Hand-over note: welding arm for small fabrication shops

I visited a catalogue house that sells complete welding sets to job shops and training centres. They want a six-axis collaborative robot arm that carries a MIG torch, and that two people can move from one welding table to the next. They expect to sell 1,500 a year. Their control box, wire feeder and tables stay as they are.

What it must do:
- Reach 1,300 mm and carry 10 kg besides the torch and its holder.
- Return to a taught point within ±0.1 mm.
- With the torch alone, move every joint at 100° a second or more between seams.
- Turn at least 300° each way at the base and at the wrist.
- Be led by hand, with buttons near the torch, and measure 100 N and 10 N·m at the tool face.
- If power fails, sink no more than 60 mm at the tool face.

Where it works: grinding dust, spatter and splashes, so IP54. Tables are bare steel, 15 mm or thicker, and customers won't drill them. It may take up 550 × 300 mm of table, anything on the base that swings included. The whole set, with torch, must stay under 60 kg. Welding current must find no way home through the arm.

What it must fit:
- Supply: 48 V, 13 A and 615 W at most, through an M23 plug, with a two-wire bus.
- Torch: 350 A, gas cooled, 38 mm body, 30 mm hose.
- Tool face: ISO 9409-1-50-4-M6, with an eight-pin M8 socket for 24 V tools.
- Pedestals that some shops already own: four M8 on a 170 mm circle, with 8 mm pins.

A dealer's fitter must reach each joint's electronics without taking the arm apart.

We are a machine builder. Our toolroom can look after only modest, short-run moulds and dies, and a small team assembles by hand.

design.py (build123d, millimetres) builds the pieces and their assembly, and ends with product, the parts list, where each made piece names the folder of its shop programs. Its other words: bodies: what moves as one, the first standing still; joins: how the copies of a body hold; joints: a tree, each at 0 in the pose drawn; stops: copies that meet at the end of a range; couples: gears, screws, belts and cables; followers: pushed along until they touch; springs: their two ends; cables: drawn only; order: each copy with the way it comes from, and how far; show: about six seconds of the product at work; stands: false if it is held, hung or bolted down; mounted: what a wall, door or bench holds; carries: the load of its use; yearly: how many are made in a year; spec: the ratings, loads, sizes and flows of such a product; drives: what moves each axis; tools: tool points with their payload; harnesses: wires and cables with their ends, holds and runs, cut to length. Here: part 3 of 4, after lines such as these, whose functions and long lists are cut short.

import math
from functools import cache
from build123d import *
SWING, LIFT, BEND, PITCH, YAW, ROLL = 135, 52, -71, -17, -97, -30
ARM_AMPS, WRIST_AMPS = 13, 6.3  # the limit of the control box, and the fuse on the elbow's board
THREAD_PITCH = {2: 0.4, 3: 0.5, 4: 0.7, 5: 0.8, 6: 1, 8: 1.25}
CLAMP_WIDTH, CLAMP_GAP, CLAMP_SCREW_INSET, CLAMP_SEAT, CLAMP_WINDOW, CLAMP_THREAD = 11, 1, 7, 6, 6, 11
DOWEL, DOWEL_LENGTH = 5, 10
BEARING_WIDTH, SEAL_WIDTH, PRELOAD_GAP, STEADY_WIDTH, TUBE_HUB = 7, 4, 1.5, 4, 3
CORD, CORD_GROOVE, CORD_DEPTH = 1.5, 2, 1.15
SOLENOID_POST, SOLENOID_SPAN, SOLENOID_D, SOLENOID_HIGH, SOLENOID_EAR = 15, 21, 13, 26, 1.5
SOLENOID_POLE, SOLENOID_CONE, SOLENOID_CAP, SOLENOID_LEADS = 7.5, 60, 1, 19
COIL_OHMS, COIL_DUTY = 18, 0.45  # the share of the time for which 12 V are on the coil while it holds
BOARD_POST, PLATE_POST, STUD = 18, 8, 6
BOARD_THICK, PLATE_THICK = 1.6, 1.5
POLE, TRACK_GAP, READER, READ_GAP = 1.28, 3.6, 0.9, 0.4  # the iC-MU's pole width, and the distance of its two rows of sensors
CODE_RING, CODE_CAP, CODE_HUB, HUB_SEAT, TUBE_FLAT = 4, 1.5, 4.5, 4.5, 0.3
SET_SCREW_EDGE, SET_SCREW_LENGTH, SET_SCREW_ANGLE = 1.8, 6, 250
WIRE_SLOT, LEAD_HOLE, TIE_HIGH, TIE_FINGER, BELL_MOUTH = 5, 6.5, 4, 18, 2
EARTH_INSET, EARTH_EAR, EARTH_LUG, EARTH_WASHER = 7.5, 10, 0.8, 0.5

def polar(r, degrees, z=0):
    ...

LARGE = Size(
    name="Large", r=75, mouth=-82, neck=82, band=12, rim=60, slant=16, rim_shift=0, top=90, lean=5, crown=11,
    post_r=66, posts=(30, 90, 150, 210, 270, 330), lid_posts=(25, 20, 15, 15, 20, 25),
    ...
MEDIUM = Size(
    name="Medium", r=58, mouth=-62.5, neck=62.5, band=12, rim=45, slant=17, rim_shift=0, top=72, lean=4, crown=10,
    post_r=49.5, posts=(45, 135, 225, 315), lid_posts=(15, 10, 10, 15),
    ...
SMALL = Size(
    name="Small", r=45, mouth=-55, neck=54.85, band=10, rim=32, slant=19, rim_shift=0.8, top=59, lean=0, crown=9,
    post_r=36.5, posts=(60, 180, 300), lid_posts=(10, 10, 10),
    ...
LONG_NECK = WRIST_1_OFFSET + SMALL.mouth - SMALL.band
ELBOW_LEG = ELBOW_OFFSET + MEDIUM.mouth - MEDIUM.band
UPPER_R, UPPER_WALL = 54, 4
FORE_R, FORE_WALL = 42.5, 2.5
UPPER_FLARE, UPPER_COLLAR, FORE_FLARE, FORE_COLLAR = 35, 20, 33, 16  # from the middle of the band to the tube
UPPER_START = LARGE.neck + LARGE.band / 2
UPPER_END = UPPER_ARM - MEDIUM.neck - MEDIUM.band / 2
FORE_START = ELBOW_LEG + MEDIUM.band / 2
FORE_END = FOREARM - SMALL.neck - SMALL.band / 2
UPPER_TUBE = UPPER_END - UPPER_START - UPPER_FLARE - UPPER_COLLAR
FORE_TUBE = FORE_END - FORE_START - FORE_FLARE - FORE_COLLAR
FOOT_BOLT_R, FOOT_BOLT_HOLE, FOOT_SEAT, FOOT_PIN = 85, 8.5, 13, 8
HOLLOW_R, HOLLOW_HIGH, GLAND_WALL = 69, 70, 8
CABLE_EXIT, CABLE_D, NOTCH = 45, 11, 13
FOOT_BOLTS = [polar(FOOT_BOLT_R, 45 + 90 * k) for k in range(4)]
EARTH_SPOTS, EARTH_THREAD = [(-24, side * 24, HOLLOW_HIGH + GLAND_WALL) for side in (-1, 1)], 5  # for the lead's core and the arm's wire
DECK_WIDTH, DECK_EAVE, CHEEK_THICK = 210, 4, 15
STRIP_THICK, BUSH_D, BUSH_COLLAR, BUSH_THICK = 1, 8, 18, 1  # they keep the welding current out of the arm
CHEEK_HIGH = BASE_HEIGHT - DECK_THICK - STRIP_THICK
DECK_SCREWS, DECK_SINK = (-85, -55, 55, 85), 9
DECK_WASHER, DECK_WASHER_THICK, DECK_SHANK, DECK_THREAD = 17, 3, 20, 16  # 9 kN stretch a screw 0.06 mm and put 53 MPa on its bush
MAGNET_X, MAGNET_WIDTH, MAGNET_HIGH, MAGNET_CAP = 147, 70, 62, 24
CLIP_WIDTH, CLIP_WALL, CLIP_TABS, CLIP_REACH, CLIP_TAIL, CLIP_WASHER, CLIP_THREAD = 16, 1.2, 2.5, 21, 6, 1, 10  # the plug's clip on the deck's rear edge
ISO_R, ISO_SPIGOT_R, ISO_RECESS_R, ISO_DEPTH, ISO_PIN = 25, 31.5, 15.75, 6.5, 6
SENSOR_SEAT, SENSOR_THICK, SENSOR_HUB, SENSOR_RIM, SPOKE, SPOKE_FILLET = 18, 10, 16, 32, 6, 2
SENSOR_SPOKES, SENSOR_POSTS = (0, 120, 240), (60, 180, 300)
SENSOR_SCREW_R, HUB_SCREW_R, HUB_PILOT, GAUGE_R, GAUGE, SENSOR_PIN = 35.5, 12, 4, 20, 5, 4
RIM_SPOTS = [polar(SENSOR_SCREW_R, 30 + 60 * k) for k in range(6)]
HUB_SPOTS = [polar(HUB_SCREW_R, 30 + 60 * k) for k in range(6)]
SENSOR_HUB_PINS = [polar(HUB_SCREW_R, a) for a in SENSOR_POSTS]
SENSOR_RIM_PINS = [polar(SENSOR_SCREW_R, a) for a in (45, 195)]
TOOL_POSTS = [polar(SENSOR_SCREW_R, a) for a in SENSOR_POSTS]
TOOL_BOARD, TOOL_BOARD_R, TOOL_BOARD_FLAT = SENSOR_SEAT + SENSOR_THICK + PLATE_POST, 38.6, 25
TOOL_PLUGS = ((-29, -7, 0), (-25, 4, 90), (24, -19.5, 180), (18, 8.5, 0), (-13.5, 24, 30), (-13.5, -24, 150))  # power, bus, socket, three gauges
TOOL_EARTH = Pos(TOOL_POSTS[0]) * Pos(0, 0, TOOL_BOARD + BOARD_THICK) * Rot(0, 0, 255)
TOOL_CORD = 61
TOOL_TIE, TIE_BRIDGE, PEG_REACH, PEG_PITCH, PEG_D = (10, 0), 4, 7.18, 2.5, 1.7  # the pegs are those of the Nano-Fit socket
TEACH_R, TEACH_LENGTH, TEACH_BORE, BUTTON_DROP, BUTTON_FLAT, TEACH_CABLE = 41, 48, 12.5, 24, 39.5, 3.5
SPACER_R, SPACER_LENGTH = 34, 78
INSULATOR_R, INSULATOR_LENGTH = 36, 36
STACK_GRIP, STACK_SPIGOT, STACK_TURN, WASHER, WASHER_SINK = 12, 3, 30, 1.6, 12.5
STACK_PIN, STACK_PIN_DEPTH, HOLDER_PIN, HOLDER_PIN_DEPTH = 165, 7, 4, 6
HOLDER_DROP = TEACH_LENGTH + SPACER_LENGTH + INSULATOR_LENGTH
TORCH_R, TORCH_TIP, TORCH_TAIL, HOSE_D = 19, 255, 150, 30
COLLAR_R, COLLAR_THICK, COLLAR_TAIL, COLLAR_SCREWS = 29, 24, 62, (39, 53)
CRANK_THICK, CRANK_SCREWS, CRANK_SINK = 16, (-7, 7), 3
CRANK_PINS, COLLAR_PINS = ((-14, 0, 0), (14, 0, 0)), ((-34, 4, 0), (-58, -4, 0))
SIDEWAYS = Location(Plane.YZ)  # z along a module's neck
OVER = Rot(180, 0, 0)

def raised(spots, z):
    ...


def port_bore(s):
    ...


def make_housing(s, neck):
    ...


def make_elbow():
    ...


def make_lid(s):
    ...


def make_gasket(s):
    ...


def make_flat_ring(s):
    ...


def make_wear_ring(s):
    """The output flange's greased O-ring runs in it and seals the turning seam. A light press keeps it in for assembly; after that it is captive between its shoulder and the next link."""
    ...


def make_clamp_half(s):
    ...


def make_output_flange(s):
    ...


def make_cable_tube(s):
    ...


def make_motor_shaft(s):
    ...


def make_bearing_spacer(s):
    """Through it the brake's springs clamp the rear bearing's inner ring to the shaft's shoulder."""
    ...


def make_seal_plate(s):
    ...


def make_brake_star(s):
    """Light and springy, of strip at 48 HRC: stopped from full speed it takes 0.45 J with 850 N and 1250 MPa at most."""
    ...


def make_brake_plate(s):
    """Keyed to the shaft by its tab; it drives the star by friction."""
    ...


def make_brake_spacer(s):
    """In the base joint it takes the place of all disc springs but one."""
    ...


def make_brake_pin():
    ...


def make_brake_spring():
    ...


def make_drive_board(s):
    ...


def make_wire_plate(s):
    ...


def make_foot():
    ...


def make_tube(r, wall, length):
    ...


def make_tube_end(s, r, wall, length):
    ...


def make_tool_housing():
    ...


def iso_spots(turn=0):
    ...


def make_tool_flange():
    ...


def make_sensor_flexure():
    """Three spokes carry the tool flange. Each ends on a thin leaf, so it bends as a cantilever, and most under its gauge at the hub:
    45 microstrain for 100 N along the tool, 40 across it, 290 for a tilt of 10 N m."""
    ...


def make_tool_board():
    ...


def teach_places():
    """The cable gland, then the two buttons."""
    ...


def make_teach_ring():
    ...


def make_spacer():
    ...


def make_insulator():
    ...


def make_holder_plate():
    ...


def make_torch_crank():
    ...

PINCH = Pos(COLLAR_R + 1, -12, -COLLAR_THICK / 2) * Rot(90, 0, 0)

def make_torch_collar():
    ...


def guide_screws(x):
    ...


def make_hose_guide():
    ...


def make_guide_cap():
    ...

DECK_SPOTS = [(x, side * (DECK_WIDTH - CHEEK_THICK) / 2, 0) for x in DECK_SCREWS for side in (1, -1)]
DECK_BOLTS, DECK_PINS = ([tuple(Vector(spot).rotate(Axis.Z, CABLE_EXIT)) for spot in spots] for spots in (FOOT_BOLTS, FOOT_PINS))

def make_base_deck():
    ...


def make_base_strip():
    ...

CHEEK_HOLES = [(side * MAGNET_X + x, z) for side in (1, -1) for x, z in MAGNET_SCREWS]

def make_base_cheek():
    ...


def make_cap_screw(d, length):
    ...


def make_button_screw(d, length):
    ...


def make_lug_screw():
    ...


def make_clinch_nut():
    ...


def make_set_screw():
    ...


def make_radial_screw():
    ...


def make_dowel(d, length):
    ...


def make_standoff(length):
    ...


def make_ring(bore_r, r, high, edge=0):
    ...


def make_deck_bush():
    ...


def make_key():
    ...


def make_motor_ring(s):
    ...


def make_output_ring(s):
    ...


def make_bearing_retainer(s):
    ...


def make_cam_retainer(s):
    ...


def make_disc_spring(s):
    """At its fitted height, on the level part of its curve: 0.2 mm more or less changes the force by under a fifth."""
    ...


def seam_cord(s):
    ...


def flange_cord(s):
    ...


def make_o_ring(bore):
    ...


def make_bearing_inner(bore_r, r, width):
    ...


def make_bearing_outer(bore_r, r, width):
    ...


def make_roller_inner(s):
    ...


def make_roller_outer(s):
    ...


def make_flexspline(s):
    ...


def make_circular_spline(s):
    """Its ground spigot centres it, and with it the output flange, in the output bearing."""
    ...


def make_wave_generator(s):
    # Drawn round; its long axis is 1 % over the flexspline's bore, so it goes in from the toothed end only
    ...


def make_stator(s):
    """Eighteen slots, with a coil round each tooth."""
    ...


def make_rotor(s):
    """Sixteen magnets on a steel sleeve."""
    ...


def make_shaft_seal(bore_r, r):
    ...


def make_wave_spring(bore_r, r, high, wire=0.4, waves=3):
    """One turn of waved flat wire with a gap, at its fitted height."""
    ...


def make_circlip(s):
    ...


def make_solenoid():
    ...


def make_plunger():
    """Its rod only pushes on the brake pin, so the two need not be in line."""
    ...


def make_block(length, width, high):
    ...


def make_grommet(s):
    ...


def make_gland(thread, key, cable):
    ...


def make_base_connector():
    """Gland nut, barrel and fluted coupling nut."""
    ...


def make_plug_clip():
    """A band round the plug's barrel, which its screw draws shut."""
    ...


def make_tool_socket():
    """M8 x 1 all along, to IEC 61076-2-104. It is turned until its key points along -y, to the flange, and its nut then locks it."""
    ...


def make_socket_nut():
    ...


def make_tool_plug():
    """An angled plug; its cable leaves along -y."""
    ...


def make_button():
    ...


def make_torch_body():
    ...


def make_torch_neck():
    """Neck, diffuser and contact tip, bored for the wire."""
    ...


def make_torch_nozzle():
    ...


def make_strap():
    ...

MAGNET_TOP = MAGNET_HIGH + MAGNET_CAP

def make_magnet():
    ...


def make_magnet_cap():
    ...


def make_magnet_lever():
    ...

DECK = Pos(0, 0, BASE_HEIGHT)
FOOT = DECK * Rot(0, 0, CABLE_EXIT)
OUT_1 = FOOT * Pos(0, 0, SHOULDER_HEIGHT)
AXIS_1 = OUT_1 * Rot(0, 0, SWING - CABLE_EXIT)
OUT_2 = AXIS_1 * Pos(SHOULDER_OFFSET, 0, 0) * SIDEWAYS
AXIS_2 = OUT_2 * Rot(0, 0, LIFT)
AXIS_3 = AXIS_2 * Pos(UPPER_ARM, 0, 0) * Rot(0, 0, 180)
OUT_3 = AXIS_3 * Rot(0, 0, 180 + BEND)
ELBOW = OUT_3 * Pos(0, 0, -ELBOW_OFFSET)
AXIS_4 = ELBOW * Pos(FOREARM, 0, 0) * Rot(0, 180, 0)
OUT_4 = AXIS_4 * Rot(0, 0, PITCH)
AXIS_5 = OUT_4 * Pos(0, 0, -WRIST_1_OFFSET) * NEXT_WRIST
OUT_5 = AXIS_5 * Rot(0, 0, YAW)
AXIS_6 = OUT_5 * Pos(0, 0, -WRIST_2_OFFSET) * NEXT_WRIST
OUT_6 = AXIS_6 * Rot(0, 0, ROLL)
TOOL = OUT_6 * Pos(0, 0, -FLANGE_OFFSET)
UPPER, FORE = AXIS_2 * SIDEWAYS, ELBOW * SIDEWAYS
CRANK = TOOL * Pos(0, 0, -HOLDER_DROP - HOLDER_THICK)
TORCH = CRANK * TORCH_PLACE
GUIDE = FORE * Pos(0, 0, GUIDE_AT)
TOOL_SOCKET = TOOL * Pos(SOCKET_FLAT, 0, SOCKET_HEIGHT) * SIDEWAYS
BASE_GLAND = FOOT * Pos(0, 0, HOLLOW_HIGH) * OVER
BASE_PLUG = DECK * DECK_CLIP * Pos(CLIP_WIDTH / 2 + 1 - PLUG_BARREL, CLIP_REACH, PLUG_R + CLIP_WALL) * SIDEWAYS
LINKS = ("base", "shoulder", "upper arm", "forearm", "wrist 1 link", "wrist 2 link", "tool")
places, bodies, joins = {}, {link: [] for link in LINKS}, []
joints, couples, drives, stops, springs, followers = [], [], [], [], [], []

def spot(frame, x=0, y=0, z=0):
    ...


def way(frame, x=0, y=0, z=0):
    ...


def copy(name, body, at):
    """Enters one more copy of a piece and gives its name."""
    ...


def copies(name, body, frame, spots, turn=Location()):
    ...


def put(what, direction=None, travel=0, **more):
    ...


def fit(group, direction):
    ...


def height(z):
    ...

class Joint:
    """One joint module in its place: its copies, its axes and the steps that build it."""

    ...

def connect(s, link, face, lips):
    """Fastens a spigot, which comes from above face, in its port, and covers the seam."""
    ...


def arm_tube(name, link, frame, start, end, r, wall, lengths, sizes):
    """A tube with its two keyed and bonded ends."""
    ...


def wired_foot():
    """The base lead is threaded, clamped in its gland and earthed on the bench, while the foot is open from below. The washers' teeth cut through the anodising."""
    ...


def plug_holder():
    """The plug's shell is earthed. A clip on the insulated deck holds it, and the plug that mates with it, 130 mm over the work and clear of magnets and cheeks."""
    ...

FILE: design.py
def portable_base():
    steps, screws = [], {1: [], -1: []}
    for name, frame in (("right magnet", Pos(MAGNET_X, 0, 0)), ("left magnet", Pos(-MAGNET_X, 0, 0) * Rot(0, 0, 180))):
        unit = [copy("Switchable magnet", "base", frame), copy("Magnet cap", "base", frame), copy("Magnet lever", f"{name} lever", frame)]
        joints.append({"name": name, "type": "hinge", "on": "base", "moves": f"{name} lever", "at": spot(frame, z=MAGNET_TOP - 8), "axis": [0, 0, 1], "range": [0, 180], "holds_by": unit[1:]})
        steps.append(put(unit, [0, -1, 0], 60))
    cheeks = {side: copy("Base cheek", "base", Pos(0, side * (DECK_WIDTH - CHEEK_THICK) / 2, 0)) for side in screws}
    for side in screws:
        screws[side] = copies("Magnet screw", "base", Pos(0, side * DECK_WIDTH / 2, 0), [(x, 0, z) for x, z in CHEEK_HOLES], Rot(-90 * side, 0, 0))
    deck, pins = copy("Base deck", "base", DECK), copies("Foot dowel", "base", DECK, raised(DECK_PINS, -9))
    joins.extend([pin, deck, "press"] for pin in pins)
    strips = [copy("Base strip", "base", at * height(CHEEK_HIGH)) for at in places["Base cheek"]]
    bushes = copies("Deck bush", "base", DECK, raised(DECK_SPOTS, -DECK_SINK))
    washers = copies("Deck washer", "base", DECK, raised(DECK_SPOTS, BUSH_THICK - DECK_SINK))
    deck_screws = copies("Deck screw", "base", DECK, raised(DECK_SPOTS, BUSH_THICK + DECK_WASHER_THICK - DECK_SINK))
    return [put(cheeks[1]), *steps, put(screws[1], [0, 1, 0], 40), put(cheeks[-1], [0, -1, 0], 40), put(screws[-1], [0, -1, 0], 40),
            *[put(piece, [0, 0, 1], 40) for piece in (strips, deck, bushes, washers, deck_screws, pins)],
            *fit(wired_foot(), [0, 0, 1]), put(copies("Foot bolt", "base", FOOT, raised(FOOT_BOLTS, FOOT_SEAT)), [0, 0, 1], 100), *plug_holder()]


def tool_end():
    up, top = way(TOOL, z=1), SENSOR_SEAT + SENSOR_THICK
    flexure = copy("Sensor flexure", "tool", TOOL * height(SENSOR_SEAT))
    gauges = copies("Strain gauge", "tool", TOOL, [Rot(0, 0, a) * Pos(GAUGE_R, 0, top) for a in SENSOR_SPOKES])
    joins.extend([gauge, flexure, "glue"] for gauge in gauges)
    hub_pins, rim_pins = (copies("Sensor dowel", "tool", TOOL, raised(spots, SENSOR_SEAT - DOWEL_LENGTH / 2)) for spots in (SENSOR_HUB_PINS, SENSOR_RIM_PINS))
    joins.extend([pin, piece, "press"] for pins, piece in ((hub_pins, "Tool flange-1"), (rim_pins, "Tool housing-1")) for pin in pins)
    sensor = [put(copy("Tool flange", "tool", TOOL)), put(copy("Tool O-ring", "tool", TOOL * height((ISO_DEPTH + SENSOR_SEAT) / 2)), up, 20), put(hub_pins, up, 20), put(flexure, up, 20),
              put(gauges, up, 20), put(copies("Sensor hub screw", "tool", TOOL, raised(HUB_SPOTS, top)), up, 30)]
    inside = (rim_pins, "@sensor", copies("Sensor rim screw", "tool", TOOL, raised(RIM_SPOTS, top)), copies(f"Standoff {PLATE_POST}", "tool", TOOL, raised(TOOL_POSTS, top)),
              copy("Tool board", "tool", TOOL * height(TOOL_BOARD)), copies("Board screw", "tool", TOOL, raised(TOOL_POSTS[1:], TOOL_BOARD + BOARD_THICK)))
    return {"group": "tool end", "steps": [put(copy("Tool housing", "tool", TOOL)), {"group": "sensor", "steps": sensor}, *[put(piece, up, 70) for piece in inside],
                                           *[put(copy(name, "tool", TOOL_SOCKET), way(TOOL, x=1), 20) for name in ("Tool socket", "Socket nut")],
                                           put(copy("Lug screw", "tool", TOOL * TOOL_EARTH * height(EARTH_LUG)), up, 70)]}


def torch_kit():
    down = way(TOOL, z=-1)
    fittings = [put(copy(name, "tool", TOOL * at), way(TOOL * at, z=1), 25) for name, at in zip(("Teach gland", "Teach button", "Teach button"), teach_places())]
    pin = copy("Tool dowel", "tool", TOOL * Pos(ISO_R, 0, -6))
    joins.append([pin, "Tool flange-1", "press"])
    steps = [put(pin, down, 20), {"group": "teach ring", "steps": [put(copy("Teach ring", "tool", TOOL)), *fittings]}]
    frame = TOOL
    for name, length in (("@teach ring", TEACH_LENGTH), ("Torch spacer", SPACER_LENGTH), ("Torch insulator", INSULATOR_LENGTH)):
        steps.append(put(name if name[0] == "@" else copy(name, "tool", frame), down, 20))
        if name == "Torch insulator":
            steps.append(put(copies("Tool washer", "tool", frame, raised(iso_spots(), -STACK_GRIP)), down, length))
        steps.append(put(copies("Tool screw", "tool", frame, raised(iso_spots(), -STACK_GRIP), OVER), down, length + 15))
        frame = frame * height(-length) * Rot(0, 0, STACK_TURN)
        pin = copy("Tool dowel", "tool", frame * Pos(polar(ISO_R, STACK_PIN, -6)))
        joins.append([pin, name.lstrip("@").capitalize() + "-1", "press"])
        steps.append(put(pin, down, 20))
    crank_pins, collar_pins = (copies("Holder dowel", "tool", at, raised(spots, -DOWEL_LENGTH / 2)) for at, spots in ((CRANK, CRANK_PINS), (TORCH, COLLAR_PINS)))
    joins.extend([pin, piece, "press"] for pins, piece in ((crank_pins, "Holder plate-1"), (collar_pins, "Torch collar-1")) for pin in pins)
    holder = [put(copy("Holder plate", "tool", TOOL * height(-HOLDER_DROP))), put(crank_pins, down, 20), put(copy("Torch crank", "tool", CRANK), down, 20),
              put(copies("Tool screw", "tool", CRANK, [(x, 0, STACK_GRIP) for x in CRANK_SCREWS]), way(TOOL, z=1), 30)]
    torch = [copy(name, "tool", TORCH) for name in ("Torch body", "Torch neck", "Torch nozzle")]
    collar = copy("Torch collar", "tool", TORCH)
    joins.append([collar, torch[0], "clamp"])
    return [*steps, {"group": "holder", "steps": holder}, put("@holder", down, 20), put(copies("Holder screw", "tool", frame, raised(iso_spots(), -STACK_GRIP), OVER), down, 27),
            {"group": "torch", "steps": [put(torch), put(collar, way(TORCH, z=-1), TORCH_TIP + 5), put(collar_pins, way(TORCH, z=1), 20),
                                         put(copy("Tool screw", "tool", TORCH * PINCH * height(-3)), way(TORCH * PINCH, z=1), 30)]},
            put("@torch", path=[way(TORCH, z=-7), way(TORCH, x=60)]), put(copies("Tool screw", "tool", TORCH, [(-x, 0, -STACK_GRIP) for x in COLLAR_SCREWS], OVER), way(TORCH, z=-1), 40),
            put(copy("Tool plug", "tool", TOOL_SOCKET), way(TOOL, x=1), 15)]


def hose_guide():
    guide, strap, out = copy("Hose guide", "forearm", GUIDE), copy("Guide strap", "forearm", GUIDE), way(GUIDE, x=1)
    joins.extend([[strap, "Forearm tube-1", "clamp"], [strap, guide, "clamp"]])
    return [put(guide, out, 30), put(strap, in_place="threaded"), put(copy("Guide cap", "forearm", GUIDE), out, 30), put(copies("Guide screw", "forearm", GUIDE, guide_screws(CLAMP_SEAT)), out, 40)]


order = portable_base()
J1 = Joint("base joint", LARGE, AXIS_1, OUT_1, "shoulder", "base", "Large housing")
J2 = Joint("shoulder joint", LARGE, AXIS_2, OUT_2, "upper arm", "shoulder", "Large housing")
J3 = Joint("elbow", MEDIUM, AXIS_3, OUT_3, "upper arm", "forearm", "Medium housing")
J4 = Joint("wrist 1", SMALL, AXIS_4, OUT_4, "forearm", "wrist 1 link", "Small housing")
J5 = Joint("wrist 2", SMALL, AXIS_5, OUT_5, "wrist 1 link", "wrist 2 link", "Long-neck housing")
J6 = Joint("wrist 3", SMALL, AXIS_6, OUT_6, "wrist 2 link", "tool", "Small housing")
MODULES = (J1, J2, J3, J4, J5, J6)
# Rated: the lesser of the motor's 3.5, 1.6 or 0.5 N m, times 101, at 80 % efficiency, and the gear's highest average load of 281, 140 or 51 N m.
# Peak: the controller's limit, under the gears' 433, 204 and 70 N m. Their full life is reckoned at an average of 178, 87 and 31 N m; the torch alone asks less.
# Level at full reach, with 12.4 kg on the flange, shoulder and elbow hold 285 and 130 N m: the arm may pass through that pose, at 60 degrees a second each second at most, but not dwell in it.
# The base joint lifts nothing. It is limited to half of the 441 N m with which the magnets hold against turning.
J1.turn(*LINKS[0:2], SWING - CABLE_EXIT - 90, 360, 220, 220, 120)
J2.turn(*LINKS[1:3], LIFT, 360, 281, 330, 120)
J3.turn(*LINKS[2:4], BEND, 160, 129.3, 150, 180)  # the module turns 360 each way; the folded arm limits it
J4.turn(*LINKS[3:5], PITCH + 90, 360, 40.4, 56, 180)
J5.turn(*LINKS[4:6], YAW, 360, 40.4, 56, 180)
J6.turn(*LINKS[5:7], ROLL, 360, 40.4, 56, 180)

upper_tube, upper_faces, upper_ends = arm_tube("Upper arm", "upper arm", UPPER, UPPER_START, UPPER_END, UPPER_R, UPPER_WALL, (UPPER_FLARE, UPPER_COLLAR), (LARGE, MEDIUM))
fore_tube, fore_faces, fore_ends = arm_tube("Forearm", "forearm", FORE, FORE_START, FORE_END, FORE_R, FORE_WALL, (FORE_FLARE, FORE_COLLAR), (MEDIUM, SMALL))
elbow_bend = copy("Elbow bend", "forearm", ELBOW)


def on_output(joint, neighbour):
    return connect(joint.size, joint.output_link, joint.output * height(joint.size.face), (joint.flange, neighbour))


order += [*fit(J1.build, J1.up), *on_output(J1, "Foot-1"),
          *fit(J2.build, J2.up), *on_output(J2, J1.housing),
          *fit(upper_tube, way(UPPER, z=1)), *connect(LARGE, "upper arm", upper_faces[0], (upper_ends[0], J2.housing)),
          *fit(J3.build, way(UPPER, z=1)), *connect(MEDIUM, "upper arm", upper_faces[1], (upper_ends[1], J3.housing)),
          put(elbow_bend, J3.down, 40), *on_output(J3, elbow_bend),
          *fit(fore_tube, way(FORE, z=1)), *connect(MEDIUM, "forearm", fore_faces[0], (fore_ends[0], elbow_bend)),
          *fit(J4.build, way(FORE, z=1)), *connect(SMALL, "forearm", fore_faces[1], ()),
          *fit(J5.build, J4.down), *on_output(J4, J5.housing),
          *fit(J6.build, J5.down), *on_output(J5, J6.housing),
          *fit(tool_end(), J6.down), *on_output(J6, "Tool housing-1"),
          *[step for joint in MODULES for step in joint.close()], *torch_kit(), *hose_guide()]


# ---- Wiring. Power, bus and earth go from module to module through the hollow shafts, where they twist with the joints.
PARALLEL = "the board's two sockets of this kind are wired in parallel, so either will do"
NANO_AMPS = 6.5  # a gold-plated Nano-Fit contact in a housing of two
COIL_AMPS = round(12 * COIL_DUTY / COIL_OHMS, 2)


def board_plug(board, number, **more):
    return {"board": board, "ref": f"J{number}", **more}


def lead(piece, frame, by="lead"):
    """Wires that leave a piece along the z axis of frame."""
    return {"on": piece, "by": by, "at": spot(frame), "out": way(frame, z=1), "row": way(frame, x=1)}


def lug(piece, frame, d=3, **when):
    """A ring lug on the face z = 0 of frame; its wire leaves along x."""
    return {"on": piece, "by": f"ring M{d}", "at": spot(frame), "out": way(frame, x=1), "row": way(frame, z=1), **when}


def arch(joint, start, number, high):
    """The crown of a lead, so high over the board, between a place and one of its plugs."""
    x, y, _ = joint.size.plugs[number - 1]
    return spot(joint.frame, (start[0] + x) / 2, (start[1] + y) / 2, joint.size.board + high)


def wire_way(s, y, z):
    """A place between the brake's guard and the housing's wall."""
    return (math.sqrt(((s.brake_r + 1.5 + s.r - s.wall) / 2) ** 2 - y ** 2), y, z)

def plug_pair(joint, key, numbers, **more):
    nano = joint.size is SMALL or (joint.size is MEDIUM and numbers[0] == 1)
    power = {"amps": NANO_AMPS} if nano else {}
    return {f"{key} power": board_plug(joint.board, numbers[0], **({} if joint.size is MEDIUM else {"keyed": PARALLEL}), **power, **more),
            f"{key} bus": board_plug(joint.board, numbers[1], keyed=PARALLEL, **more)}


def shaft_side(joint, key, **when):
    """Ends, holds and runs where a harness comes through a module's shaft, and its way out. In the wrists the plugs' housings go on after threading."""
    s, frame = joint.size, joint.frame
    hold = {"by": joint.grommet, "at": spot(frame, z=s.wire_plate + PLATE_THICK / 2), "along": joint.up, **when}
    ends = {**plug_pair(joint, key, (1, 3), fitted_in_place=s is SMALL, **when), f"{key} earth": lug(joint.plate, joint.lugs()[0], **when)}
    crowns = [*[arch(joint, (0, 0), number, s.arch) for number in (1, 3)], spot(frame, *polar(7, s.earth_arms[0], s.wire_plate + 11))]
    return ends, hold, [[crown] for crown in crowns], [spot(frame, z=s.mouth + 5)]


def neck_side(joint, key, **when):
    s, frame = joint.size, joint.frame
    fork = wire_way(s, 8, s.board + TIE_HIGH)
    ends = {**plug_pair(joint, key, (2, 4)), f"{key} earth": lug(joint.plate, joint.lugs()[1])}
    return (ends, {"tie": joint.housing, "at": spot(frame, *fork), "along": joint.up, **when}, [[arch(joint, fork, 2, s.arch - 3)], [arch(joint, fork, 4, 17)], []],
            [spot(frame, *wire_way(s, 8, s.deck)), spot(frame, s.neck, 1, 0)])


def tool_side(key):
    """A tie on the board keeps the twist and pull of the wires off the plugs. The earth's lug is screwed to a steel post of the sensor."""
    ends = {f"{key} power": board_plug("Tool board-1", 1, amps=NANO_AMPS), f"{key} bus": board_plug("Tool board-1", 2), f"{key} earth": lug("Tool board-1", TOOL * TOOL_EARTH)}
    top = TOOL_BOARD + BOARD_THICK
    tie = {"tie": "Tool board-1", "at": spot(TOOL, *TOOL_TIE, top + SMALL.bundle / 2 + 0.3), "along": way(TOOL, x=1)}
    return ends, tie, [*[[spot(TOOL, 17, -5, top + high), spot(TOOL, 9, -10, top + high)] for high in (3, 7)], [spot(TOOL, 14, 4, top + 10)]], []


def supply_wires(gauge, pins=("near power.1", "near power.2", "near bus.1", "near bus.2", "near earth.1")):
    """Fine-stranded wires that lie loose and straight, side by side, at the middle of a joint's travel; their PTFE slides on itself and on the anodised tube.
    Only the bus pair is twisted, with a long lay of 60 mm. The forearm's long earth is a size up."""
    amps = ARM_AMPS if gauge == 16 else WRIST_AMPS
    wires = (("GND", "power.1", gauge, "black", amps), ("+48V", "power.2", gauge, "red", amps),
             ("BUS_A", "bus.1", 26, "white", 0.05), ("BUS_B", "bus.2", 26, "blue", 0.05), ("PE", "earth.1", 18 if gauge == 20 else gauge, "green-yellow", 0))
    return [[net, pin, f"far {end}", f"AWG{size} {colour} PTFE flex", load] for pin, (net, end, size, colour, load) in zip(pins, wires)]


def tails(key, side, lengths):
    ends, _, points, _ = side
    power, bus, earth = ([key, length, *via, end] for end, length, via in zip(ends, lengths, points))
    return [power, {"via": bus, "cover": "twisted"}, earth]


def link_harness(name, after, near, far, gauge, lengths, **cover):
    """lengths: from hold to hold, then power, bus and earth at each end. Only a run that crosses no joint is laid up."""
    return {"name": name, "after": after, "ends": {**near[0], **far[0]}, "holds": {"near": near[1], "far": far[1]},
            "runs": [{"via": ["near", lengths[0], *near[3], *far[3][::-1], "far"], **cover}, *tails("near", near, lengths[1:4]), *tails("far", far, lengths[4:])],
            "wires": supply_wires(gauge)}


def forearm_wires():
    """They start behind the wrists' fuse, twist in the elbow, and are tied at the outlet of its bend."""
    near, far = shaft_side(J3, "near"), neck_side(J4, "far", after=J4.grommet)
    harness = link_harness("Forearm wires", "@wrist 1", near, far, 20, (244, 50, 55, 44, 33, 29, 25))
    harness["runs"][0]["via"][3:] = [spot(ELBOW, 12, 0, -8), "bend"]
    harness["runs"].append({"via": ["bend", 524, *far[3][::-1], "far"], "cover": "twisted"})
    harness["holds"]["bend"] = {"tie": elbow_bend, "at": spot(ELBOW, ELBOW_LEG - TIE_FINGER + 4, 0, 3 - port_bore(MEDIUM)), "along": way(ELBOW, x=1), "after": elbow_bend}
    harness["wires"][1][0] = "WRIST>+48V"
    return harness


def base_lead():
    # The gland earths its screen. The ferrite that is clipped on it inside the foot is left out
    far, floor = shaft_side(J1, "far", after="@base joint"), HOLLOW_HIGH + GLAND_WALL
    ends = {"inlet": {**lead("Base connector-1", BASE_PLUG * OVER, "M23 6"), "drawn": "Base connector-1"}, "strip": {"by": "strip", "at": spot(FOOT, z=floor), "along": [0, 0, 1]},
            **{f"earth {k}": lug(f"Earth washer-{k}", FOOT * Pos(at) * height(EARTH_WASHER), 4) for k, at in enumerate(EARTH_SPOTS, 1)},
            **{key: {**end, "fitted_in_place": True} for key, end in far[0].items()}}
    cores = [["+48V", "1", "2", "red", ARM_AMPS], ["GND", "2", "1", "black", ARM_AMPS], ["PE", "3", "5", "green-yellow", 0],
             ["BUS_A", "4", "3", "white AWG26", 0.05], ["BUS_B", "5", "4", "blue AWG26", 0.05]]
    return {"name": "Base lead", "after": "Base connector-1", "ends": ends, "holds": {"gland": {"by": "Base gland-1", "at": spot(BASE_GLAND, z=16), "along": [0, 0, 1]}, "far": far[1]},
            "runs": [["inlet", 295, spot(FOOT, 126, 60, 10), spot(FOOT, HOLLOW_R, 0, NOTCH / 2), spot(FOOT, 13, 0, 19), "gland", 24, "strip"],
                     ["strip", 200, "far"], *[["strip", 40, spot(FOOT, 3, y / 2, floor + 6), f"earth {k}"] for k, (_, y, _) in enumerate(EARTH_SPOTS, 1)], *tails("far", far, (55, 65, 62))],
            "cables": [{"kind": "5x1.35 PTFE screened robot cable with a twisted pair", "d": CABLE_D, "from": "inlet", "to": "strip", "cores": cores}],
            "wires": [*supply_wires(16, [*[f"strip.{k}" for k in range(1, 5)], "earth 2.1"]), ["PE", "strip.5", "earth 1.1", "AWG16 green-yellow PTFE flex", 0]]}


def module_leads(joint, gauge, amps, lengths):
    s, frame = joint.size, joint.frame
    rise = wire_way(s, -7, s.deck + 6)
    over = spot(frame, 51, -22, s.board + 5.5) if s is LARGE else arch(joint, rise, 5, 24)
    motor = {"name": f"{joint.name} motor leads", "after": joint.grommet,
             "ends": {"motor": lead(joint.stator, frame * Pos(s.stator_r - 2.5, 0, s.lead_height) * SIDEWAYS), "board": board_plug(joint.board, 5, fitted_in_place=True)},
             "runs": [["motor", lengths[0], spot(frame, s.stator_r + s.wall + 1, 0, s.lead_height), spot(frame, *rise), over, "board"]],
             "wires": [[phase, f"motor.{k}", f"board.{k}", f"AWG{gauge} {colour} PTFE", amps] for k, phase, colour in zip((1, 2, 3), "UVW", ("yellow", "green", "blue"))]}
    outlet = s.brake * Rot(0, 0, 180) * Pos(SOLENOID_D / 2, 0, SOLENOID_POST + SOLENOID_LEADS) * SIDEWAYS
    brake = {"name": f"{joint.name} brake leads", "after": joint.grommet, "ends": {"coil": lead(joint.solenoid, frame * outlet), "board": board_plug(joint.board, 6)},
             "runs": [["coil", lengths[1], arch(joint, tuple(outlet.position), 6, 18), "board"]],
             "wires": [["+12V_SAFE", "coil.1", "board.1", "AWG26 red PTFE", COIL_AMPS], ["BRAKE", "coil.2", "board.2", "AWG26 black PTFE", COIL_AMPS]]}
    return [motor, brake]


def gauge_nets(k):
    return ["+3V3", f"LIFT{k}_P", f"LIFT{k}_N", f"TURN{k}_P", f"TURN{k}_N", "GND"]


def gauge_leads(k):
    gauge, (x, y, _) = Rot(0, 0, SENSOR_SPOKES[k - 1]) * Pos(GAUGE_R, 0, SENSOR_SEAT + SENSOR_THICK + 0.5), TOOL_PLUGS[k + 2]
    crown = spot(TOOL, (gauge.position.X + x) / 2, (gauge.position.Y + y) / 2, TOOL_BOARD + 14)
    return {"name": f"Gauge {k} leads", "after": "Tool socket-1",
            "ends": {"gauge": lead(f"Strain gauge-{k}", TOOL * gauge), "board": board_plug("Tool board-1", k + 3, fitted_in_place=True, keyed="it reaches only its own socket")},
            "runs": [["gauge", 32, spot(TOOL * gauge, z=12), crown, "board"]],
            "wires": [[net, f"gauge.{n}", f"board.{n}", f"AWG30 {colour} PTFE", 0.01]
                      for n, (net, colour) in enumerate(zip(gauge_nets(k), ("red", "green", "white", "yellow", "blue", "black")), 1)]}


TOOL_LINES = (("AI2", "white"), ("AI3", "brown"), ("DI1", "green"), ("DI0", "yellow"), ("+24V", "grey"), ("DO1", "pink"), ("DO0", "blue"), ("GND", "red"))
TEACH_LINES = (("+24V", "5", "button 1.1", "brown"), ("DI0", "4", "button 1.2", "yellow"), ("DI1", "3", "button 2.2", "green"))
TEACH_GLAND, *TEACH_BUTTONS = (TOOL * at for at in teach_places())
harnesses = [
    base_lead(),
    link_harness("Shoulder wires", "@shoulder joint", neck_side(J1, "near"), shaft_side(J2, "far"), 16, (239, 50, 33, 21, 55, 65, 62)),
    link_harness("Upper arm wires", "@elbow", neck_side(J2, "near"), neck_side(J3, "far"), 16, (598, 51, 33, 21, 42, 30, 25), cover="twisted"),
    forearm_wires(),
    link_harness("Wrist 1 wires", "@wrist 2", shaft_side(J4, "near"), neck_side(J5, "far"), 22, (175, 38, 50, 32, 33, 29, 25)),
    link_harness("Wrist 2 wires", "@wrist 3", shaft_side(J5, "near"), neck_side(J6, "far"), 22, (161, 38, 50, 32, 33, 29, 25)),
    link_harness("Tool wires", "Tool socket-1", shaft_side(J6, "near", after="@tool end"), tool_side("far"), 22, (129, 38, 50, 32, 43, 55, 36)),
    *[leads for joint in (J1, J2) for leads in module_leads(joint, 16, 14, (90, 19))],
    *module_leads(J3, 18, 10, (85, 18)),
    *[leads for joint in (J4, J5, J6) for leads in module_leads(joint, 22, 3, (80, 17))],
    *[gauge_leads(k) for k in (1, 2, 3)],
    {"name": "Tool socket leads", "after": "Tool socket-1", "ends": {"socket": lead("Tool socket-1", TOOL_SOCKET * height(-8) * OVER), "board": board_plug("Tool board-1", 3, fitted_in_place=True)},
     "runs": [["socket", 20, "board"]], "wires": [[net, f"socket.{k}", f"board.{k}", f"AWG28 {colour} PTFE", 0.5] for k, (net, colour) in enumerate(TOOL_LINES, 1)]},
    {"name": "Teach cable", "after": "Teach gland-1",
     "ends": {"plug": {**lead("Tool socket-1", TOOL_SOCKET * Pos(0, -18, 12) * Rot(90, 0, 0), "M8 8"), "drawn": "Tool plug-1", "after": "Tool plug-1"},
              "strip": {"by": "strip", "at": spot(TEACH_GLAND, z=-12), "along": way(TEACH_GLAND, z=-1), "body": "tool"},
              **{f"button {k}": {**lead(f"Teach button-{k}", at * height(-16) * OVER, "solder"), "pitch": 5} for k, at in enumerate(TEACH_BUTTONS, 1)}},
     "holds": {"gland": {"by": "Teach gland-1", "at": spot(TEACH_GLAND, z=9), "along": way(TEACH_GLAND, z=-1)}},
     "runs": [["plug", 57, spot(TEACH_GLAND, 0, 13, 24), "gland", 21, "strip"],
              *[["strip", 85, spot(TOOL, 5, 3 * side, -30), spot(TOOL, 0, 4 * side, -46), spot(TOOL, -4, 6 * side, -30), f"button {k}"] for k, side in ((1, 1), (2, -1))]],
     "cables": [{"kind": "3x0.14 cable", "d": TEACH_CABLE, "from": "plug", "to": "strip", "cores": [[net, pin, str(k), colour, 0.01] for k, (net, pin, _, colour) in enumerate(TEACH_LINES, 1)]}],
     "wires": [[net, f"strip.{k}", end, f"AWG26 {colour}", 0.01] for k, (net, _, end, colour) in enumerate(TEACH_LINES, 1)]
              + [["+24V", "button 1.1", "button 2.1", "AWG26 brown", 0.01]]},
]

if __name__ == "__main__":
    assembly = Compound(children=[
        *[at * make_base_cheek() for at in places["Base cheek"]],  # Base cheek
        *[at * make_base_deck() for at in places["Base deck"]],  # Base deck
        *[at * make_base_strip() for at in places["Base strip"]],  # Base strip
        *[at * make_deck_bush() for at in places["Deck bush"]],  # Deck bush
        *[at * make_magnet() for at in places["Switchable magnet"]],  # Switchable magnet
        *[at * make_magnet_cap() for at in places["Magnet cap"]],  # Magnet cap
        *[at * make_magnet_lever() for at in places["Magnet lever"]],  # Magnet lever
        *[at * make_button_screw(8, 25) for at in places["Magnet screw"]],  # Magnet screw
        *[at * make_ring(3.2, DECK_WASHER / 2, DECK_WASHER_THICK) for at in places["Deck washer"]],  # Deck washer
        *[at * make_cap_screw(6, 45) for at in places["Deck screw"]],  # Deck screw
        *[at * make_dowel(FOOT_PIN, 16) for at in places["Foot dowel"]],  # Foot dowel
        *[at * make_foot() for at in places["Foot"]],  # Foot
        *[at * make_cap_screw(8, 25) for at in places["Foot bolt"]],  # Foot bolt
        *[at * make_gland(20, 24, CABLE_D) for at in places["Base gland"]],  # Base gland
        *[at * make_base_connector() for at in places["Base connector"]],  # Base connector
        *[at * make_plug_clip() for at in places["Plug clip"]],  # Plug clip
        *[at * make_ring(2.65, 5, CLIP_WASHER) for at in places["Clip washer"]],  # Clip washer
        *[at * make_cap_screw(5, 12) for at in places["Clip screw"]],  # Clip screw
        *[at * make_ring(2.15, 4, EARTH_WASHER) for at in places["Earth washer"]],  # Earth washer
        *[at * make_cap_screw(4, 6) for at in places["Earth screw"]],  # Earth screw
        *[at * make_housing(SMALL, LONG_NECK) for at in places["Long-neck housing"]],  # Long-neck housing
        *[at * make_housing(LARGE, LARGE.neck) for at in places["Large housing"]],  # Large housing
        *[at * make_lid(LARGE) for at in places["Large lid"]],  # Large lid
        *[at * make_gasket(LARGE) for at in places["Large lid gasket"]],  # Large lid gasket
        *[at * make_flat_ring(LARGE) for at in places["Large flat ring"]],  # Large flat ring
        *[at * make_wear_ring(LARGE) for at in places["Large wear ring"]],  # Large wear ring
        *[at * make_clamp_half(LARGE) for at in places["Large clamp half"]],  # Large clamp half
        *[at * make_output_flange(LARGE) for at in places["Large output flange"]],  # Large output flange
        *[at * make_cable_tube(LARGE) for at in places["Large cable tube"]],  # Large cable tube
        *[at * make_motor_shaft(LARGE) for at in places["Large motor shaft"]],  # Large motor shaft
        *[at * make_seal_plate(LARGE) for at in places["Large seal plate"]],  # Large seal plate
        *[at * make_brake_star(LARGE) for at in places["Large brake star"]],  # Large brake star
        *[at * make_drive_board(LARGE) for at in places["Large drive board"]],  # Large drive board
        *[at * make_wire_plate(LARGE) for at in places["Large wire plate"]],  # Large wire plate
        *[at * make_flexspline(LARGE) for at in places["Large flexspline"]],  # Large flexspline
        *[at * make_circular_spline(LARGE) for at in places["Large circular spline"]],  # Large circular spline
        *[at * make_wave_generator(LARGE) for at in places["Large wave generator"]],  # Large wave generator
        *[at * make_roller_outer(LARGE) for at in places["Large output bearing outer ring"]],  # Large output bearing outer ring
        *[at * make_roller_inner(LARGE) for at in places["Large output bearing inner ring"]],  # Large output bearing inner ring
        *[at * make_cap_screw(LARGE.screw, LARGE.screw_length) for at in places["Large gear screw"]],  # Large gear screw
        *[at * make_stator(LARGE) for at in places["Large stator"]],  # Large stator
        *[at * make_rotor(LARGE) for at in places["Large rotor"]],  # Large rotor
        *[at * make_bearing_outer(LARGE.shaft_r, LARGE.bearing_r, BEARING_WIDTH) for at in places["Large bearing outer ring"]],  # Large bearing outer ring
        *[at * make_bearing_inner(LARGE.shaft_r, LARGE.bearing_r, BEARING_WIDTH) for at in places["Large bearing inner ring"]],  # Large bearing inner ring
        *[at * make_bearing_outer(LARGE.tube_r, LARGE.steady_r, STEADY_WIDTH) for at in places["Large steady bearing outer ring"]],  # Large steady bearing outer ring
        *[at * make_bearing_inner(LARGE.tube_r, LARGE.steady_r, STEADY_WIDTH) for at in places["Large steady bearing inner ring"]],  # Large steady bearing inner ring
        *[at * make_bearing_retainer(LARGE) for at in places["Large bearing retainer"]],  # Large bearing retainer
        *[at * make_cam_retainer(LARGE) for at in places["Large cam retainer"]],  # Large cam retainer
        *[at * make_bearing_spacer(LARGE) for at in places["Large bearing spacer"]],  # Large bearing spacer
        *[at * make_brake_spacer(LARGE) for at in places["Large brake spacer"]],  # Large brake spacer
        *[at * make_o_ring(seam_cord(LARGE)) for at in places["Large seam O-ring"]],  # Large seam O-ring
        *[at * make_shaft_seal(LARGE.track_r, LARGE.front_seal_r) for at in places["Large front seal"]],  # Large front seal
        *[at * make_shaft_seal(LARGE.collar_r, LARGE.rear_seal_r) for at in places["Large rear seal"]],  # Large rear seal
        *[at * make_o_ring(LARGE.plate_cord) for at in places["Large plate O-ring"]],  # Large plate O-ring
        *[at * make_o_ring(flange_cord(LARGE)) for at in places["Large flange O-ring"]],  # Large flange O-ring
        *[at * make_wave_spring(LARGE.bearing_r - 2.4, LARGE.bearing_r - 0.3, PRELOAD_GAP) for at in places["Large preload spring"]],  # Large preload spring
        *[at * make_disc_spring(LARGE) for at in places["Large brake disc spring"]],  # Large brake disc spring
        *[at * make_circlip(LARGE) for at in places["Large circlip"]],  # Large circlip
        *[at * make_brake_plate(LARGE) for at in places["Large brake plate"]],  # Large brake plate
        *[at * make_motor_ring(LARGE) for at in places["Large motor encoder ring"]],  # Large motor encoder ring
        *[at * make_output_ring(LARGE) for at in places["Large output encoder ring"]],  # Large output encoder ring
        *[at * make_grommet(LARGE) for at in places["Large grommet"]],  # Large grommet
        *[at * make_housing(MEDIUM, MEDIUM.neck) for at in places["Medium housing"]],  # Medium housing
        *[at * make_lid(MEDIUM) for at in places["Medium lid"]],  # Medium lid
        *[at * make_gasket(MEDIUM) for at in places["Medium lid gasket"]],  # Medium lid gasket
        *[at * make_flat_ring(MEDIUM) for at in places["Medium flat ring"]],  # Medium flat ring
        *[at * make_wear_ring(MEDIUM) for at in places["Medium wear ring"]],  # Medium wear ring
        *[at * make_clamp_half(MEDIUM) for at in places["Medium clamp half"]],  # Medium clamp half
        *[at * make_output_flange(MEDIUM) for at in places["Medium output flange"]],  # Medium output flange
        *[at * make_cable_tube(MEDIUM) for at in places["Medium cable tube"]],  # Medium cable tube
        *[at * make_motor_shaft(MEDIUM) for at in places["Medium motor shaft"]],  # Medium motor shaft
        *[at * make_seal_plate(MEDIUM) for at in places["Medium seal plate"]],  # Medium seal plate
        *[at * make_brake_star(MEDIUM) for at in places["Medium brake star"]],  # Medium brake star
        *[at * make_drive_board(MEDIUM) for at in places["Medium drive board"]],  # Medium drive board
        *[at * make_wire_plate(MEDIUM) for at in places["Medium wire plate"]],  # Medium wire plate
        *[at * make_flexspline(MEDIUM) for at in places["Medium flexspline"]],  # Medium flexspline
        *[at * make_circular_spline(MEDIUM) for at in places["Medium circular spline"]],  # Medium circular spline
        *[at * make_wave_generator(MEDIUM) for at in places["Medium wave generator"]],  # Medium wave generator
        *[at * make_roller_outer(MEDIUM) for at in places["Medium output bearing outer ring"]],  # Medium output bearing outer ring
        *[at * make_roller_inner(MEDIUM) for at in places["Medium output bearing inner ring"]],  # Medium output bearing inner ring
        *[at * make_cap_screw(MEDIUM.screw, MEDIUM.screw_length) for at in places["Medium gear screw"]],  # Medium gear screw
        *[at * make_stator(MEDIUM) for at in places["Medium stator"]],  # Medium stator
        *[at * make_rotor(MEDIUM) for at in places["Medium rotor"]],  # Medium rotor
        *[at * make_bearing_outer(MEDIUM.shaft_r, MEDIUM.bearing_r, BEARING_WIDTH) for at in places["Medium bearing outer ring"]],  # Medium bearing outer ring
        *[at * make_bearing_inner(MEDIUM.shaft_r, MEDIUM.bearing_r, BEARING_WIDTH) for at in places["Medium bearing inner ring"]],  # Medium bearing inner ring
        *[at * make_bearing_outer(MEDIUM.tube_r, MEDIUM.steady_r, STEADY_WIDTH) for at in places["Medium steady bearing outer ring"]],  # Medium steady bearing outer ring
        *[at * make_bearing_inner(MEDIUM.tube_r, MEDIUM.steady_r, STEADY_WIDTH) for at in places["Medium steady bearing inner ring"]],  # Medium steady bearing inner ring
        *[at * make_bearing_retainer(MEDIUM) for at in places["Medium bearing retainer"]],  # Medium bearing retainer
        *[at * make_cam_retainer(MEDIUM) for at in places["Medium cam retainer"]],  # Medium cam retainer
        *[at * make_bearing_spacer(MEDIUM) for at in places["Medium bearing spacer"]],  # Medium bearing spacer
        *[at * make_o_ring(seam_cord(MEDIUM)) for at in places["Medium seam O-ring"]],  # Medium seam O-ring
        *[at * make_shaft_seal(MEDIUM.track_r, MEDIUM.front_seal_r) for at in places["Medium front seal"]],  # Medium front seal
        *[at * make_shaft_seal(MEDIUM.collar_r, MEDIUM.rear_seal_r) for at in places["Medium rear seal"]],  # Medium rear seal
        *[at * make_o_ring(MEDIUM.plate_cord) for at in places["Medium plate O-ring"]],  # Medium plate O-ring
        *[at * make_o_ring(flange_cord(MEDIUM)) for at in places["Medium flange O-ring"]],  # Medium flange O-ring
        *[at * make_wave_spring(MEDIUM.bearing_r - 2.4, MEDIUM.bearing_r - 0.3, PRELOAD_GAP) for at in places["Medium preload spring"]],  # Medium preload spring
        *[at * make_disc_spring(MEDIUM) for at in places["Medium brake disc spring"]],  # Medium brake disc spring
        *[at * make_circlip(MEDIUM) for at in places["Medium circlip"]],  # Medium circlip
        *[at * make_brake_plate(MEDIUM) for at in places["Medium brake plate"]],  # Medium brake plate
        *[at * make_motor_ring(MEDIUM) for at in places["Medium motor encoder ring"]],  # Medium motor encoder ring
        *[at * make_output_ring(MEDIUM) for at in places["Medium output encoder ring"]],  # Medium output encoder ring
        *[at * make_grommet(MEDIUM) for at in places["Medium grommet"]],  # Medium grommet
        *[at * make_housing(SMALL, SMALL.neck) for at in places["Small housing"]],  # Small housing
        *[at * make_lid(SMALL) for at in places["Small lid"]],  # Small lid
        *[at * make_gasket(SMALL) for at in places["Small lid gasket"]],  # Small lid gasket
        *[at * make_flat_ring(SMALL) for at in places["Small flat ring"]],  # Small flat ring
        *[at * make_wear_ring(SMALL) for at in places["Small wear ring"]],  # Small wear ring
        *[at * make_output_flange(SMALL) for at in places["Small output flange"]],  # Small output flange
        *[at * make_cable_tube(SMALL) for at in places["Small cable tube"]],  # Small cable tube
        *[at * make_motor_shaft(SMALL) for at in places["Small motor shaft"]],  # Small motor shaft
        *[at * make_seal_plate(SMALL) for at in places["Small seal plate"]],  # Small seal plate
        *[at * make_brake_star(SMALL) for at in places["Small brake star"]],  # Small brake star
        *[at * make_drive_board(SMALL) for at in places["Small drive board"]],  # Small drive board
        *[at * make_wire_plate(SMALL) for at in places["Small wire plate"]],  # Small wire plate
        *[at * make_flexspline(SMALL) for at in places["Small flexspline"]],  # Small flexspline
        *[at * make_circular_spline(SMALL) for at in places["Small circular spline"]],  # Small circular spline
        *[at * make_wave_generator(SMALL) for at in places["Small wave generator"]],  # Small wave generator
        *[at * make_roller_outer(SMALL) for at in places["Small output bearing outer ring"]],  # Small output bearing outer ring
        *[at * make_roller_inner(SMALL) for at in places["Small output bearing inner ring"]],  # Small output bearing inner ring
        *[at * make_cap_screw(SMALL.screw, SMALL.screw_length) for at in places["Small gear screw"]],  # Small gear screw
        *[at * make_stator(SMALL) for at in places["Small stator"]],  # Small stator
        *[at * make_rotor(SMALL) for at in places["Small rotor"]],  # Small rotor
        *[at * make_bearing_outer(SMALL.shaft_r, SMALL.bearing_r, BEARING_WIDTH) for at in places["Small bearing outer ring"]],  # Small bearing outer ring
        *[at * make_bearing_inner(SMALL.shaft_r, SMALL.bearing_r, BEARING_WIDTH) for at in places["Small bearing inner ring"]],  # Small bearing inner ring
        *[at * make_bearing_outer(SMALL.tube_r, SMALL.steady_r, STEADY_WIDTH) for at in places["Small steady bearing outer ring"]],  # Small steady bearing outer ring
        *[at * make_bearing_inner(SMALL.tube_r, SMALL.steady_r, STEADY_WIDTH) for at in places["Small steady bearing inner ring"]],  # Small steady bearing inner ring
        *[at * make_bearing_retainer(SMALL) for at in places["Small bearing retainer"]],  # Small bearing retainer
        *[at * make_cam_retainer(SMALL) for at in places["Small cam retainer"]],  # Small cam retainer
        *[at * make_bearing_spacer(SMALL) for at in places["Small bearing spacer"]],  # Small bearing spacer
        *[at * make_o_ring(seam_cord(SMALL)) for at in places["Small seam O-ring"]],  # Small seam O-ring
        *[at * make_shaft_seal(SMALL.track_r, SMALL.front_seal_r) for at in places["Small front seal"]],  # Small front seal
        *[at * make_shaft_seal(SMALL.collar_r, SMALL.rear_seal_r) for at in places["Small rear seal"]],  # Small rear seal
        *[at * make_o_ring(SMALL.plate_cord) for at in places["Small plate O-ring"]],  # Small plate O-ring
        *[at * make_o_ring(flange_cord(SMALL)) for at in places["Small flange O-ring"]],  # Small flange O-ring
        *[at * make_wave_spring(SMALL.bearing_r - 2.4, SMALL.bearing_r - 0.3, PRELOAD_GAP) for at in places["Small preload spring"]],  # Small preload spring
        *[at * make_disc_spring(SMALL) for at in places["Small brake disc spring"]],  # Small brake disc spring
        *[at * make_circlip(SMALL) for at in places["Small circlip"]],  # Small circlip
        *[at * make_brake_plate(SMALL) for at in places["Small brake plate"]],  # Small brake plate
        *[at * make_motor_ring(SMALL) for at in places["Small motor encoder ring"]],  # Small motor encoder ring
        *[at * make_output_ring(SMALL) for at in places["Small output encoder ring"]],  # Small output encoder ring
        *[at * make_grommet(SMALL) for at in places["Small grommet"]],  # Small grommet
        *[at * make_key() for at in places["Parallel key"]],  # Parallel key
        *[at * make_brake_pin() for at in places["Brake pin"]],  # Brake pin
        *[at * make_brake_spring() for at in places["Brake spring"]],  # Brake spring
        *[at * make_solenoid() for at in places["Brake solenoid"]],  # Brake solenoid
        *[at * make_plunger() for at in places["Solenoid plunger"]],  # Solenoid plunger
        *[at * make_cap_screw(3, 6) for at in places["Solenoid screw"]],  # Solenoid screw
        *[at * make_set_screw() for at in places["Encoder set screw"]],  # Encoder set screw
        *[at * make_block(5, 5, READER) for at in places["Encoder reader"]],  # Encoder reader
        *[at * make_standoff(8) for at in places["Standoff 8"]],  # Standoff 8
        *[at * make_standoff(10) for at in places["Standoff 10"]],  # Standoff 10
        *[at * make_standoff(15) for at in places["Standoff 15"]],  # Standoff 15
        *[at * make_standoff(18) for at in places["Standoff 18"]],  # Standoff 18
        *[at * make_standoff(20) for at in places["Standoff 20"]],  # Standoff 20
        *[at * make_standoff(25) for at in places["Standoff 25"]],  # Standoff 25
        *[at * make_button_screw(3, 8) for at in places["Lid screw"]],  # Lid screw
        *[at * make_clinch_nut() for at in places["Clinch nut"]],  # Clinch nut
        *[at * make_lug_screw() for at in places["Lug screw"]],  # Lug screw
        *[at * make_cap_screw(5, 16) for at in places["Clamp screw"]],  # Clamp screw
        *[at * make_radial_screw() for at in places["Wrist screw"]],  # Wrist screw
        *[at * make_dowel(DOWEL, DOWEL_LENGTH) for at in places["Joint dowel"]],  # Joint dowel
        *[at * make_tube(UPPER_R, UPPER_WALL, UPPER_TUBE) for at in places["Upper arm tube"]],  # Upper arm tube
        *[at * make_tube_end(LARGE, UPPER_R, UPPER_WALL, UPPER_FLARE) for at in places["Upper arm flare"]],  # Upper arm flare
        *[at * make_tube_end(MEDIUM, UPPER_R, UPPER_WALL, UPPER_COLLAR) for at in places["Upper arm collar"]],  # Upper arm collar
        *[at * make_elbow() for at in places["Elbow bend"]],  # Elbow bend
        *[at * make_tube(FORE_R, FORE_WALL, FORE_TUBE) for at in places["Forearm tube"]],  # Forearm tube
        *[at * make_tube_end(MEDIUM, FORE_R, FORE_WALL, FORE_FLARE) for at in places["Forearm flare"]],  # Forearm flare
        *[at * make_tube_end(SMALL, FORE_R, FORE_WALL, FORE_COLLAR) for at in places["Forearm collar"]],  # Forearm collar
        *[at * make_tool_housing() for at in places["Tool housing"]],  # Tool housing
        *[at * make_tool_flange() for at in places["Tool flange"]],  # Tool flange
        *[at * make_o_ring(TOOL_CORD) for at in places["Tool O-ring"]],  # Tool O-ring
        *[at * make_sensor_flexure() for at in places["Sensor flexure"]],  # Sensor flexure
        *[at * make_block(GAUGE, GAUGE, 0.5) for at in places["Strain gauge"]],  # Strain gauge
        *[at * make_dowel(SENSOR_PIN, DOWEL_LENGTH) for at in places["Sensor dowel"]],  # Sensor dowel
        *[at * make_cap_screw(4, 16) for at in places["Sensor hub screw"]],  # Sensor hub screw
        *[at * make_cap_screw(3, 16) for at in places["Sensor rim screw"]],  # Sensor rim screw
        *[at * make_tool_board() for at in places["Tool board"]],  # Tool board
        *[at * make_button_screw(3, 6) for at in places["Board screw"]],  # Board screw
        *[at * make_tool_socket() for at in places["Tool socket"]],  # Tool socket
        *[at * make_socket_nut() for at in places["Socket nut"]],  # Socket nut
        *[at * make_tool_plug() for at in places["Tool plug"]],  # Tool plug
        *[at * make_dowel(ISO_PIN, 12) for at in places["Tool dowel"]],  # Tool dowel
        *[at * make_teach_ring() for at in places["Teach ring"]],  # Teach ring
        *[at * make_gland(12, 14, TEACH_CABLE) for at in places["Teach gland"]],  # Teach gland
        *[at * make_button() for at in places["Teach button"]],  # Teach button
        *[at * make_spacer() for at in places["Torch spacer"]],  # Torch spacer
        *[at * make_insulator() for at in places["Torch insulator"]],  # Torch insulator
        *[at * make_holder_plate() for at in places["Holder plate"]],  # Holder plate
        *[at * make_dowel(HOLDER_PIN, DOWEL_LENGTH) for at in places["Holder dowel"]],  # Holder dowel
        *[at * make_torch_crank() for at in places["Torch crank"]],  # Torch crank
        *[at * make_torch_collar() for at in places["Torch collar"]],  # Torch collar
        *[at * make_cap_screw(6, 20) for at in places["Tool screw"]],  # Tool screw
        *[at * make_cap_screw(6, 25) for at in places["Holder screw"]],  # Holder screw
        *[at * make_ring(3.2, 6, WASHER) for at in places["Tool washer"]],  # Tool washer
        *[at * make_torch_body() for at in places["Torch body"]],  # Torch body
        *[at * make_torch_neck() for at in places["Torch neck"]],  # Torch neck
        *[at * make_torch_nozzle() for at in places["Torch nozzle"]],  # Torch nozzle
        *[at * make_hose_guide() for at in places["Hose guide"]],  # Hose guide
        *[at * make_guide_cap() for at in places["Guide cap"]],  # Guide cap
        *[at * make_cap_screw(5, 16) for at in places["Guide screw"]],  # Guide screw
        *[at * make_strap() for at in places["Guide strap"]],  # Guide strap
    ])

GREY, BLUE, BRIGHT, BLACK = "#94918f paint", "#9dc3e6 plastic", "aluminium", "#1c1d20 paint"
WROUGHT = "aluminium 6061-T6"


def made(names, material, finish, **more):
    return {name: {"folder": name.lower().replace(" ", "_").replace("-", "_"), "material": material, "finish": finish, **more} for name in names}


def unit(bought, grams, finish="steel", material="steel", **more):
    return {"bought": bought, "grams": grams, "finish": finish, "material": material, **more}


def thread(d, start, end, male=False, pitch=None):
    return {"male": male, "d": d, "pitch": pitch or THREAD_PITCH[d], "from": list(start), "to": list(end)}


def stud(d, length, pitch=None):
    return thread(d, (0, 0, 0), (0, 0, -length), True, pitch)

def module_pieces(s, frame, torque, bearing, steady, grams):
    """frame: the gear's catalogue size. grams: flexspline, circular spline, wave generator, the output bearing's rings, stator, rotor, ball bearing, steady bearing."""
    flex, spline, cam, outer, inner, stator, rotor, balls, small_balls = grams
    d, (across, bore, thick, newtons, _) = round(2 * s.shaft_r), s.discs
    gear, motor = f"strain wave gear set, high-torque hat type, size {frame}, ratio 100", f"frameless servo motor {2 * s.stator_r} x {s.stack}, 48 V, {torque} N m"
    rollers = f"crossed roller bearing {2 * s.pitch_r + 2:g} x {2 * s.gear_r:g}, sealed"
    ball = lambda share: unit(f"ball bearing {bearing} ZZ, {d} x {2 * s.bearing_r:g} x {BEARING_WIDTH}, greased for life", round(balls * share))
    thin = lambda share: unit(f"ball bearing {steady} ZZ, {2 * s.tube_r:g} x {2 * s.steady_r:g} x {STEADY_WIDTH}, greased for life", round(small_balls * share, 1))
    spiral = lambda where, r: unit(f"spiral retaining ring, light series, for {where} {2 * r:g}", round(r / 11, 1), material="spring steel", flexible=True)
    code = lambda k, bore_r, z: unit(f"magnetic nonius encoder ring {2 * bore_r:g} x {2 * s.code_r[k]}, {s.pole_pairs[k]} pole pairs, {POLE} mm poles, on an aluminium hub",
                                     round((s.code_r[k] ** 2 - bore_r ** 2) / 24), "blackened steel", "aluminium", threads=[thread(2, (0, bore_r, z), (0, s.code_r[k], z))])
    bought = {
        "flexspline": unit(gear, flex), "circular spline": unit(gear, spline), "wave generator": unit(gear, cam),
        "output bearing outer ring": unit(rollers, outer),
        "output bearing inner ring": unit(rollers, inner, threads=[thread(s.screw, (x, y, s.spline_top), (x, y, s.spline_top + 10)) for x, y, _ in s.inner_spots]),
        "stator": unit(motor, stator, "copper"), "rotor": unit(motor, rotor),
        "bearing outer ring": ball(0.65), "bearing inner ring": ball(0.35), "steady bearing outer ring": thin(0.65), "steady bearing inner ring": thin(0.35),
        "bearing retainer": spiral("bore", s.bearing_r), "cam retainer": spiral("shaft", s.seat_r),
        "front seal": unit(f"shaft seal {2 * s.track_r} x {2 * s.front_seal_r:g} x {SEAL_WIDTH} NBR", 3, "black rubber", "rubber NBR"),
        "rear seal": unit(f"shaft seal {2 * s.collar_r:g} x {2 * s.rear_seal_r:g} x {SEAL_WIDTH} NBR", 3, "black rubber", "rubber NBR"),
        "plate O-ring": {"bought": f"ORING {s.plate_cord}x{CORD}"}, "flange O-ring": {"bought": f"ORING {flange_cord(s):g}x{CORD}"}, "seam O-ring": {"bought": f"ORING {seam_cord(s):g}x{CORD}"},
        "preload spring": unit(f"wave spring washer for bearing {bearing}", round(d / 30, 1), material="spring steel", flexible=True),
        "brake disc spring": unit(f"disc spring {across} x {bore} x {thick}, {newtons} N", round((across ** 2 - bore ** 2) * thick / 162, 1), material="spring steel", flexible=True),
        "circlip": unit(f"circlip DIN 471 {d} x {s.clip}", round(d / 9), "blackened steel", "spring steel", flexible=True),
        "motor encoder ring": code(0, s.shaft_r, SET_SCREW_EDGE), "output encoder ring": code(1, s.tube_r, CODE_HUB - SET_SCREW_EDGE),
        "grommet": unit(f"slit rubber grommet {s.bundle} x {s.grommet}", 0.5, "black rubber", "rubber"),
        "gear screw": {"bought": f"ISO4762 M{s.screw}x{s.screw_length}"}}
    named = lambda *pieces: [f"{s.name} {piece}" for piece in pieces]
    return {**made(named("housing"), "aluminium A356", GREY), **made(named("lid"), "PC-ABS", BLUE),
            **made(named("output flange", "cable tube", "seal plate", *["clamp half"] * s.clamped), WROUGHT, BRIGHT),
            **made(named("motor shaft", "bearing spacer"), "alloy steel 42CrMo4", "steel"), **made(named("brake star", "brake plate"), "spring steel", "blackened steel"),
            **made(named("wire plate"), "aluminium 5052-H32", BRIGHT), **made(named("drive board"), "FR4", "green plastic"),
            **made(named("flat ring"), "rubber NBR", "black rubber"), **made(named("lid gasket"), "foam", "black rubber"),
            **made(named("wear ring"), "acetal (POM)", "black plastic"),
            **{f"{s.name} {piece}": entry for piece, entry in bought.items()}}


def move(seconds, *angles, **more):
    return {"move": {joint.name: angle for joint, angle in zip(MODULES, angles)}, "seconds": seconds, **more}


MAGNET_UNIT, SOLENOID_UNIT = "switchable permanent magnet with detent lever, 10 kN", f"push solenoid {SOLENOID_D} x {SOLENOID_HIGH}, conical pole, 12 V, {COIL_OHMS} ohm: 1.8 N at 3 mm stroke when pulsed, 2 N held"
TORCH_UNIT = "MIG machine torch 350 A, gas cooled, with 4 m hose package"

product = {
    "name": "Welding collaborative robot arm",
    "yearly": 1500,
    "pieces": {
        **module_pieces(LARGE, 32, 3.5, 6807, 6704, (195, 690, 430, 800, 690, 1300, 485, 29, 6)),
        **module_pieces(MEDIUM, 25, 1.6, 6806, 6702, (100, 250, 170, 410, 280, 535, 190, 24, 3.5)),
        **module_pieces(SMALL, 17, 0.5, 6804, 6700, (43, 145, 50, 175, 140, 180, 85, 18, 2)),
        **made(["Long-neck housing", "Elbow bend"], "aluminium A356", GREY),
